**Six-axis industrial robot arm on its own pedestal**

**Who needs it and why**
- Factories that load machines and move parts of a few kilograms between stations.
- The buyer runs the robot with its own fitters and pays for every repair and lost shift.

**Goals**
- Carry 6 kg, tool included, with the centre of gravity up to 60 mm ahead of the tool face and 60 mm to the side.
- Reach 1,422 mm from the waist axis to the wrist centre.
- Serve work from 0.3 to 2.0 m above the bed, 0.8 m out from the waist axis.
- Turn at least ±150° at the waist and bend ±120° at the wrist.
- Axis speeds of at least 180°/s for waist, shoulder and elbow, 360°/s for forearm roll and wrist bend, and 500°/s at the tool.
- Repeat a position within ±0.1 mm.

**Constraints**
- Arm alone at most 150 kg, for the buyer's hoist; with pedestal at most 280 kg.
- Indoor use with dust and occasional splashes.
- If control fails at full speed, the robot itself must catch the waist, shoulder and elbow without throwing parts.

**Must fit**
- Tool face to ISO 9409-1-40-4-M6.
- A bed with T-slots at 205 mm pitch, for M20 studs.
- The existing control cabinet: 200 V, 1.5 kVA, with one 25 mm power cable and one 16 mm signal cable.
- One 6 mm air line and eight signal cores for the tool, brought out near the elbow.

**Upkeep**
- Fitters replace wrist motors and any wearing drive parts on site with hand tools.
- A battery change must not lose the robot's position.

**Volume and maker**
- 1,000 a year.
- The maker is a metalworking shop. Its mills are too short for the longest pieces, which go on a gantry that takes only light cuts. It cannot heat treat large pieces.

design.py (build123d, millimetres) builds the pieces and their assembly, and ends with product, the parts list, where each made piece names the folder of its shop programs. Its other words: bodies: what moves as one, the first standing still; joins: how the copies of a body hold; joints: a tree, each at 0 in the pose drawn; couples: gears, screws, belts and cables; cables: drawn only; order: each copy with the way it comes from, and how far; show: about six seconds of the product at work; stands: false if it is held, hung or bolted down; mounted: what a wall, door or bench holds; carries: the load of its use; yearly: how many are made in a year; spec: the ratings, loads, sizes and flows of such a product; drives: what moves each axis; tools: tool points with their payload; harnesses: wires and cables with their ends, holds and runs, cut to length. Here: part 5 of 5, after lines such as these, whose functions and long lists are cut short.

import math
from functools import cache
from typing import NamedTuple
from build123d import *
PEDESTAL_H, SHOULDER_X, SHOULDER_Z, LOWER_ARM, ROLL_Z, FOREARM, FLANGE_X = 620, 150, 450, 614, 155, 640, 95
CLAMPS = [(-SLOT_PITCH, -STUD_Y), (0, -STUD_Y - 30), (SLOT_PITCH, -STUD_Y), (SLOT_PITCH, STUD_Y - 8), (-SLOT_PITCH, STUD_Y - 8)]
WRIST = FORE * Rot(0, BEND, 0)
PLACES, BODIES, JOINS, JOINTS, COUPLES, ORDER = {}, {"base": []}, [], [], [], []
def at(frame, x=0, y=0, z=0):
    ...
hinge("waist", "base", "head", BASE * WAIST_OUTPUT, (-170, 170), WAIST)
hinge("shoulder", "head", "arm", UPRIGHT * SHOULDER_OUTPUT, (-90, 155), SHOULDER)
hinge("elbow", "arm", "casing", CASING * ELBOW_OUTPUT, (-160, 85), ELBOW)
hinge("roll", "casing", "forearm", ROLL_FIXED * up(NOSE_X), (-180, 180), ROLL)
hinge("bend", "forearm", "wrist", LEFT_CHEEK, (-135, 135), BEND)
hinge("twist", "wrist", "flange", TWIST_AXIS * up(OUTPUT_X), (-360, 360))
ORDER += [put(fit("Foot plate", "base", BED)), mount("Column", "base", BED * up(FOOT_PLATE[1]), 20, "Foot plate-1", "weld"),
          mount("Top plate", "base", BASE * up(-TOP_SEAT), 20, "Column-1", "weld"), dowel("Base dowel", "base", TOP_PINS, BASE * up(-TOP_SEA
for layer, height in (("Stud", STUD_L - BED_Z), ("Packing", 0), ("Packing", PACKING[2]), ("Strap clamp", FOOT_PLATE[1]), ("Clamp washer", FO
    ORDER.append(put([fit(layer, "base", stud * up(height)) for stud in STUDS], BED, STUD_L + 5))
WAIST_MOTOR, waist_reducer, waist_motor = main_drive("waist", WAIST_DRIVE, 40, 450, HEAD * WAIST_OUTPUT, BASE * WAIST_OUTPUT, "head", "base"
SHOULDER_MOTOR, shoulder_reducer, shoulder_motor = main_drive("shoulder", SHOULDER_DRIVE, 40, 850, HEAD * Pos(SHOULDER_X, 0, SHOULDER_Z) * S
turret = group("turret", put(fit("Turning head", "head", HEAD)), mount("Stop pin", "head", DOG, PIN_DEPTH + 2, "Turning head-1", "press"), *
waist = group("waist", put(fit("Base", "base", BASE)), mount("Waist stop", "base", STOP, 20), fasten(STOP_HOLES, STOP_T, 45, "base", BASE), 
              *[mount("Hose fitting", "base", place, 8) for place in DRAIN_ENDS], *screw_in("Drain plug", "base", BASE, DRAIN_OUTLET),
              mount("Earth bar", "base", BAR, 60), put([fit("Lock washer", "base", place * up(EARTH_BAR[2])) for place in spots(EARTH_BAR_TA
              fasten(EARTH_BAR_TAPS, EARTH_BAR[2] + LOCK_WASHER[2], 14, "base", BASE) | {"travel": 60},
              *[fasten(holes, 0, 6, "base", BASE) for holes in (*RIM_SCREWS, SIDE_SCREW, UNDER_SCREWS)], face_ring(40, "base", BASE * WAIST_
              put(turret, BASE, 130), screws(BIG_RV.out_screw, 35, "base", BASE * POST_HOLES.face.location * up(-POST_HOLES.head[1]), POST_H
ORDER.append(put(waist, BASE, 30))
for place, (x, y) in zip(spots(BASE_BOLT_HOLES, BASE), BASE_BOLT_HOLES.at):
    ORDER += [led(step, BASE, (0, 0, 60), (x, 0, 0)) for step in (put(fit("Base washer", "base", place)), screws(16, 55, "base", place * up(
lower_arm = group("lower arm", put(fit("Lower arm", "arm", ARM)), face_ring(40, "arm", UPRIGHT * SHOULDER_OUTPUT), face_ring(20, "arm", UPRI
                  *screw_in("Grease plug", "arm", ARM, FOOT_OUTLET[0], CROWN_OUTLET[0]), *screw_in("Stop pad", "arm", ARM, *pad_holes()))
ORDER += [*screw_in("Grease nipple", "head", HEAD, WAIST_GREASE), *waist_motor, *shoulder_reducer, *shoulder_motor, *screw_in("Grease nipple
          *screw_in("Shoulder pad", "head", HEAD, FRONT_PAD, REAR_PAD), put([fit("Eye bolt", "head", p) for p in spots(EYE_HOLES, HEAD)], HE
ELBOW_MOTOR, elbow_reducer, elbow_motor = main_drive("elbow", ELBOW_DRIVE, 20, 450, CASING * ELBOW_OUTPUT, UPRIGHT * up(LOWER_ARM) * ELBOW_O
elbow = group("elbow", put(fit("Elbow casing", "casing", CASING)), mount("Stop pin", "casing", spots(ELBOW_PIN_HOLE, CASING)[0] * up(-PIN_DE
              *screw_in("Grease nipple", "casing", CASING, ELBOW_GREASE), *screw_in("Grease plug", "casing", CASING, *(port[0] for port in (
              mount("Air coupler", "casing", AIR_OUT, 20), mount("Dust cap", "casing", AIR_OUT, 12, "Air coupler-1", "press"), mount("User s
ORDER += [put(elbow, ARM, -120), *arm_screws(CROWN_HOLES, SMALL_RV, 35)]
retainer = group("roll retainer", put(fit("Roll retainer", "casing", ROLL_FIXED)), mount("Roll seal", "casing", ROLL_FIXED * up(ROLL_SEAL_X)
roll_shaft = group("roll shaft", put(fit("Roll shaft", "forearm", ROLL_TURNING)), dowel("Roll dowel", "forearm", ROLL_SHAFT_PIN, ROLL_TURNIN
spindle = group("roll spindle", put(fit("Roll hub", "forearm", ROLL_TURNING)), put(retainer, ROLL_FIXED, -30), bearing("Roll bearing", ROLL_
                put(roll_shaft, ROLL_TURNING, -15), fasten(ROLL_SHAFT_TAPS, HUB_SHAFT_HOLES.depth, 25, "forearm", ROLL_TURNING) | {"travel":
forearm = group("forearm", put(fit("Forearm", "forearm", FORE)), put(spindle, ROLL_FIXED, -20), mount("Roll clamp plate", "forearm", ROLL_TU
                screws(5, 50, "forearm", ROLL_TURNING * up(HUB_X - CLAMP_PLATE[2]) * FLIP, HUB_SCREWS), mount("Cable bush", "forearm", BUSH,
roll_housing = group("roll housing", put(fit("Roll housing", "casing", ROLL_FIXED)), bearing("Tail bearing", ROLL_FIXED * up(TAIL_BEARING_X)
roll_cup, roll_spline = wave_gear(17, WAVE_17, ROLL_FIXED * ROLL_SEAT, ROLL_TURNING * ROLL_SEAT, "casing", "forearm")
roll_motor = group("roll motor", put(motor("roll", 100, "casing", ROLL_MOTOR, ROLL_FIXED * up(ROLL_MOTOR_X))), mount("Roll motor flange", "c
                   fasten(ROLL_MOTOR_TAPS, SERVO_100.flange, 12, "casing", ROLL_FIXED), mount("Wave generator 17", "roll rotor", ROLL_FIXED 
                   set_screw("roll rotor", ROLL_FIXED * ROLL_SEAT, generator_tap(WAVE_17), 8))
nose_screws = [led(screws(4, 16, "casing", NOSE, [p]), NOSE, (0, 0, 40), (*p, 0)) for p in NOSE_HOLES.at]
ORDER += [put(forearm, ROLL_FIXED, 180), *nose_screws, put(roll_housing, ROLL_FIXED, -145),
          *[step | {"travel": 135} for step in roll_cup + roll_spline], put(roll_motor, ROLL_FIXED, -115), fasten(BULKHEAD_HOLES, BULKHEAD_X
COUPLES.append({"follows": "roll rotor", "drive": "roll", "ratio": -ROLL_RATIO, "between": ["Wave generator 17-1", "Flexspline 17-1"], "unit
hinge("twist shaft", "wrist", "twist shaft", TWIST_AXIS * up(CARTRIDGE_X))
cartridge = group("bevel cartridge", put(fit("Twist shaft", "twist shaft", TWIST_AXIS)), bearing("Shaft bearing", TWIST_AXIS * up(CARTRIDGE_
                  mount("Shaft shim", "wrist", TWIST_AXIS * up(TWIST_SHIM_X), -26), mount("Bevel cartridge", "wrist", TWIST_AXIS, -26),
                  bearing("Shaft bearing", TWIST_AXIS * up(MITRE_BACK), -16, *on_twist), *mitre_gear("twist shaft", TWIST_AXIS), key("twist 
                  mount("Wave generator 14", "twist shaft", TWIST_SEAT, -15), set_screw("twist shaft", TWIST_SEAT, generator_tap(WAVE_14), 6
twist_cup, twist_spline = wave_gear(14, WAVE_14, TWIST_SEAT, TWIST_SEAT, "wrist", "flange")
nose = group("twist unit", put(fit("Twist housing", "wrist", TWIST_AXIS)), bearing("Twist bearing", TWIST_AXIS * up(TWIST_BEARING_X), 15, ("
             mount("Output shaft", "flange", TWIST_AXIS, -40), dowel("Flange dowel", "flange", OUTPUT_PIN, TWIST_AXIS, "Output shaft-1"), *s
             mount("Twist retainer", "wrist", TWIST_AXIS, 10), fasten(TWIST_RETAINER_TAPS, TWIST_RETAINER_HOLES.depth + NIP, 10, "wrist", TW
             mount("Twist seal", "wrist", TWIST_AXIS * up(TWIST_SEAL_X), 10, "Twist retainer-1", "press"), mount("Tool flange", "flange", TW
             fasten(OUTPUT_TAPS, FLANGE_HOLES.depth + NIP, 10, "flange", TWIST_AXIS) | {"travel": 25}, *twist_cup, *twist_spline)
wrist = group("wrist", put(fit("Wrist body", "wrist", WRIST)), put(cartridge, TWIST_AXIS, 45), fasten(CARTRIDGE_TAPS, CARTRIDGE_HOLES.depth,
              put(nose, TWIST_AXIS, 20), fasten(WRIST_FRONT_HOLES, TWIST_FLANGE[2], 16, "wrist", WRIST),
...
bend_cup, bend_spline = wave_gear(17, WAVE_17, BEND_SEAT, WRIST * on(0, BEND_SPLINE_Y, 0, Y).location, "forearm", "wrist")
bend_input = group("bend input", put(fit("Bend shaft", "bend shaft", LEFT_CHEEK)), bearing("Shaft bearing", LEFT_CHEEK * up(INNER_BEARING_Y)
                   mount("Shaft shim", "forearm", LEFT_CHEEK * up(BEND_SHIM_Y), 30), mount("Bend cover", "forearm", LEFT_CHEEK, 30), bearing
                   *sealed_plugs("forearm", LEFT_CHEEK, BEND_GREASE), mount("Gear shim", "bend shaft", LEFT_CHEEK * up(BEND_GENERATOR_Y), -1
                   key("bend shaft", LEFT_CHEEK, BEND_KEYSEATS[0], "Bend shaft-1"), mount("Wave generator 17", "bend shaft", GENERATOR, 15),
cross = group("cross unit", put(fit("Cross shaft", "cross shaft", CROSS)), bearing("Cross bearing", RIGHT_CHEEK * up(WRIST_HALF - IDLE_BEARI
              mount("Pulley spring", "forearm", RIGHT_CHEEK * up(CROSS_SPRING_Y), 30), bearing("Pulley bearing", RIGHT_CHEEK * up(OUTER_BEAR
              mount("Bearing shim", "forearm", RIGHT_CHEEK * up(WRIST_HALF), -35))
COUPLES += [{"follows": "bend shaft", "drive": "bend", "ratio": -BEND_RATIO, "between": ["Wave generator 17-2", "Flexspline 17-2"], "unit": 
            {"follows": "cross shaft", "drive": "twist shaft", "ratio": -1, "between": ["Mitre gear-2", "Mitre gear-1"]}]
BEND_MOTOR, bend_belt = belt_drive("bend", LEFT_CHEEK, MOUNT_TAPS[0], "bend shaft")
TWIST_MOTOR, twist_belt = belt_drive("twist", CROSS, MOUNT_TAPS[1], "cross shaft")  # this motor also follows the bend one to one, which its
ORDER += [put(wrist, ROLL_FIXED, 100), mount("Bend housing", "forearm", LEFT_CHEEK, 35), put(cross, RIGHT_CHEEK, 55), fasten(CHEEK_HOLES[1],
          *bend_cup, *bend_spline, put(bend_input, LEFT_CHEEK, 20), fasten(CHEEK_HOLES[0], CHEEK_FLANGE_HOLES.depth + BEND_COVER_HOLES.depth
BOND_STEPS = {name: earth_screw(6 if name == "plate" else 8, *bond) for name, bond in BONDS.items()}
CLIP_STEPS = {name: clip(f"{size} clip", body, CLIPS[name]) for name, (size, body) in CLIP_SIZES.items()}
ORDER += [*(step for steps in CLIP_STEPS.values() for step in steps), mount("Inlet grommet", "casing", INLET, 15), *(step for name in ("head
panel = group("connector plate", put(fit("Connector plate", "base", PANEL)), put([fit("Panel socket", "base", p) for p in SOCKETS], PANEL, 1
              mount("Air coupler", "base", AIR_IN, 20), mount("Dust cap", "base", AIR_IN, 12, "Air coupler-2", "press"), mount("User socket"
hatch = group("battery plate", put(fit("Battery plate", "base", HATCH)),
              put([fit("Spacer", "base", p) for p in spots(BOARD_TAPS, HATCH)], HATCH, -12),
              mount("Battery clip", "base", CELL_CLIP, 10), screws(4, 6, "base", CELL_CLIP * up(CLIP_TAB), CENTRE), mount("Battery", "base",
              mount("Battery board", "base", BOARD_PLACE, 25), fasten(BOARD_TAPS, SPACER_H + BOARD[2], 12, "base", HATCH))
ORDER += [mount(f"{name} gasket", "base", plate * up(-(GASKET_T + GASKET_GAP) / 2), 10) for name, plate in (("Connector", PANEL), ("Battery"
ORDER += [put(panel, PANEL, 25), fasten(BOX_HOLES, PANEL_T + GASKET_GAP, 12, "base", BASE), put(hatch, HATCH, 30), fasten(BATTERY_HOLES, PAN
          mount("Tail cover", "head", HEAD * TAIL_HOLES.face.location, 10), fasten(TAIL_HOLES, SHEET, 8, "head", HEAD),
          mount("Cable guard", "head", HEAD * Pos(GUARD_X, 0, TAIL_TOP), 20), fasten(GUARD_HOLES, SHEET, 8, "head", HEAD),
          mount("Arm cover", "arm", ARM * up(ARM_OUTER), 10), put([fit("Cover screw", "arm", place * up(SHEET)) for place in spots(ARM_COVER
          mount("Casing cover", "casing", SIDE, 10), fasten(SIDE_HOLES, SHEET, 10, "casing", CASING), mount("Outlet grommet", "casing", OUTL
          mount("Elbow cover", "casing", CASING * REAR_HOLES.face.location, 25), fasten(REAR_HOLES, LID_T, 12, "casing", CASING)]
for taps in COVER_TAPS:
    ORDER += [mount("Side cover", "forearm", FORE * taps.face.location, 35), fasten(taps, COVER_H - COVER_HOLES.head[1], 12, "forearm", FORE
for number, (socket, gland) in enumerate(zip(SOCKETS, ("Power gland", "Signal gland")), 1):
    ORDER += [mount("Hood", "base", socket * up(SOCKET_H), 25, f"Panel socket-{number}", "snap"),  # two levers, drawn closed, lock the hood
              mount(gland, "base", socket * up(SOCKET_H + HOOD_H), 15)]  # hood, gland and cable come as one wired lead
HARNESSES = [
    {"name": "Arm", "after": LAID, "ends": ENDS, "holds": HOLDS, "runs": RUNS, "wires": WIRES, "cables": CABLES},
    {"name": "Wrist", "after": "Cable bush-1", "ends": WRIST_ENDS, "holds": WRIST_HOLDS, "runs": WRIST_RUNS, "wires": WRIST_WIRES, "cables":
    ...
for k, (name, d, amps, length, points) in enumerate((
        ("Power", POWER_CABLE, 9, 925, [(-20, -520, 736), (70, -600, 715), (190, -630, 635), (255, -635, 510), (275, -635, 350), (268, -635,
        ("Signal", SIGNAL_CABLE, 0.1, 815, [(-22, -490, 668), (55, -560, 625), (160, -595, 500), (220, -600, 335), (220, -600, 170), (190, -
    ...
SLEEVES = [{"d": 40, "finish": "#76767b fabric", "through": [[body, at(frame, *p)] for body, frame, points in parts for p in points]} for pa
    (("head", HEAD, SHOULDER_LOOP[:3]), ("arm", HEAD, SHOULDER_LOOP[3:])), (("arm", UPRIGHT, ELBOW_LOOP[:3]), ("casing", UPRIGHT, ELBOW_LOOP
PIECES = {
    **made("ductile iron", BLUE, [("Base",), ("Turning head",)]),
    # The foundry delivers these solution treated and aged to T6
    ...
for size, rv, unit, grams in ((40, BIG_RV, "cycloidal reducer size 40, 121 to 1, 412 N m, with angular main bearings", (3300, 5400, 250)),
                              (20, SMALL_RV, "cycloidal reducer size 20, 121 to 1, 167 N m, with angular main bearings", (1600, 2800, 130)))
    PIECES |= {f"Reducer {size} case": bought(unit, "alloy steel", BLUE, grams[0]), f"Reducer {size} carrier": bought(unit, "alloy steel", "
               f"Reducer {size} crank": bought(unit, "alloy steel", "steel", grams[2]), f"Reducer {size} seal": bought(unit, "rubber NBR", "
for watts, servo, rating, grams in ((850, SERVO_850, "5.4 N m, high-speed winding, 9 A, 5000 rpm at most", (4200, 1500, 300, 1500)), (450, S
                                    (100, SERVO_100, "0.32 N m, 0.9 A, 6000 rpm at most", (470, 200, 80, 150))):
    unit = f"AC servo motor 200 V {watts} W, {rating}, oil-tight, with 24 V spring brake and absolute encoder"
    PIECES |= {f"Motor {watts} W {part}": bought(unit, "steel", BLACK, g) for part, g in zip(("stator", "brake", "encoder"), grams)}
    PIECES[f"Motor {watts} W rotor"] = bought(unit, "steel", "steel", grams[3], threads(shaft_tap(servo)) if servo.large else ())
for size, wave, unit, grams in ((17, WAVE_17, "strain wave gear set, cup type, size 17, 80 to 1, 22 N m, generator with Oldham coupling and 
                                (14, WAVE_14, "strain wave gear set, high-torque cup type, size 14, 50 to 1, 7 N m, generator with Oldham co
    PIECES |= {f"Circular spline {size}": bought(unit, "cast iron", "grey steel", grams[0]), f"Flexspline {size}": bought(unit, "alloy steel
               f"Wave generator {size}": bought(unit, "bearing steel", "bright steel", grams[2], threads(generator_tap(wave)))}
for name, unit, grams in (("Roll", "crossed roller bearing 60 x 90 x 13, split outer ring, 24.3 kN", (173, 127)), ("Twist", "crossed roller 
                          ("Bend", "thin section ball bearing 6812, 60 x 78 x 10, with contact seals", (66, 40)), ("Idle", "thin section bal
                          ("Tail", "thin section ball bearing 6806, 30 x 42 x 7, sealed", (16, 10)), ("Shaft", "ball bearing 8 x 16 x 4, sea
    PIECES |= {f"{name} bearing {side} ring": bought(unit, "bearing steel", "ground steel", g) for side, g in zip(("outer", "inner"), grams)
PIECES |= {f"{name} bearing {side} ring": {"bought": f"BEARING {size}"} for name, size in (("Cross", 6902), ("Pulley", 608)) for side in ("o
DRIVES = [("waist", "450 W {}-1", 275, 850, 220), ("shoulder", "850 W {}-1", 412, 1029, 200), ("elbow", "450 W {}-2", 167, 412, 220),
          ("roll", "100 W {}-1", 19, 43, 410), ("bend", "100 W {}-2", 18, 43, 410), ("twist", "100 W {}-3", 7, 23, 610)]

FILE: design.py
product = {
    "name": "Six-axis industrial robot arm, 6 kg, on its pedestal",
    "yearly": 1000,
    "pieces": PIECES,
    "bodies": BODIES,
    "joins": JOINS,
    "joints": JOINTS,
    "couples": COUPLES,
    "drives": [{"joint": joint, "by": ["Motor " + unit.format(part) for part in ("stator", "rotor")], "rated": rated, "peak": peak, "speed": speed, "brake": True} | ({"with": "bend"} if joint == "twist" else {})
               for joint, unit, rated, peak, speed in DRIVES],
    "tools": [{"on": "Tool flange-1", "at": at(WRIST, FLANGE_X), "payload_kg": 6}],
    "carries": [{"on": ["Tool flange-1"], "newtons": 60}],
    "harnesses": HARNESSES,
    "cables": SLEEVES,
    "order": ORDER,
    "show": [{"move": {"waist": -25, "shoulder": 40, "elbow": -22, "roll": 5, "bend": 0}, "seconds": 1.2},
             {"move": {"shoulder": -10, "elbow": -30, "bend": 55, "twist": 90}, "seconds": 1},
             {"move": {"waist": 150, "roll": 95, "bend": -80, "twist": -180}, "seconds": 1.6},
             {"move": {"shoulder": 35, "elbow": -15, "roll": 5, "bend": -2, "twist": 200}, "seconds": 1.2},
             {"move": {"waist": 0, "shoulder": 0, "elbow": 0, "roll": 0, "bend": 0, "twist": 0}, "seconds": 1.5}],
    "stands": False,
    # The studs draw the straps, and these the foot plate and the packings, onto the bed; the bed and its T-nuts are left out
    "mounted": ["Foot plate-1", *(f"{piece}-{k + 1}" for piece in ("Stud", "Packing") for k in range(len(CLAMPS)))],
    "spec": {"grams": 130000 + 112000, "volts": 200, "watts": 1500, "mates": [["Tool flange-1", "PCD 40"]]},
}
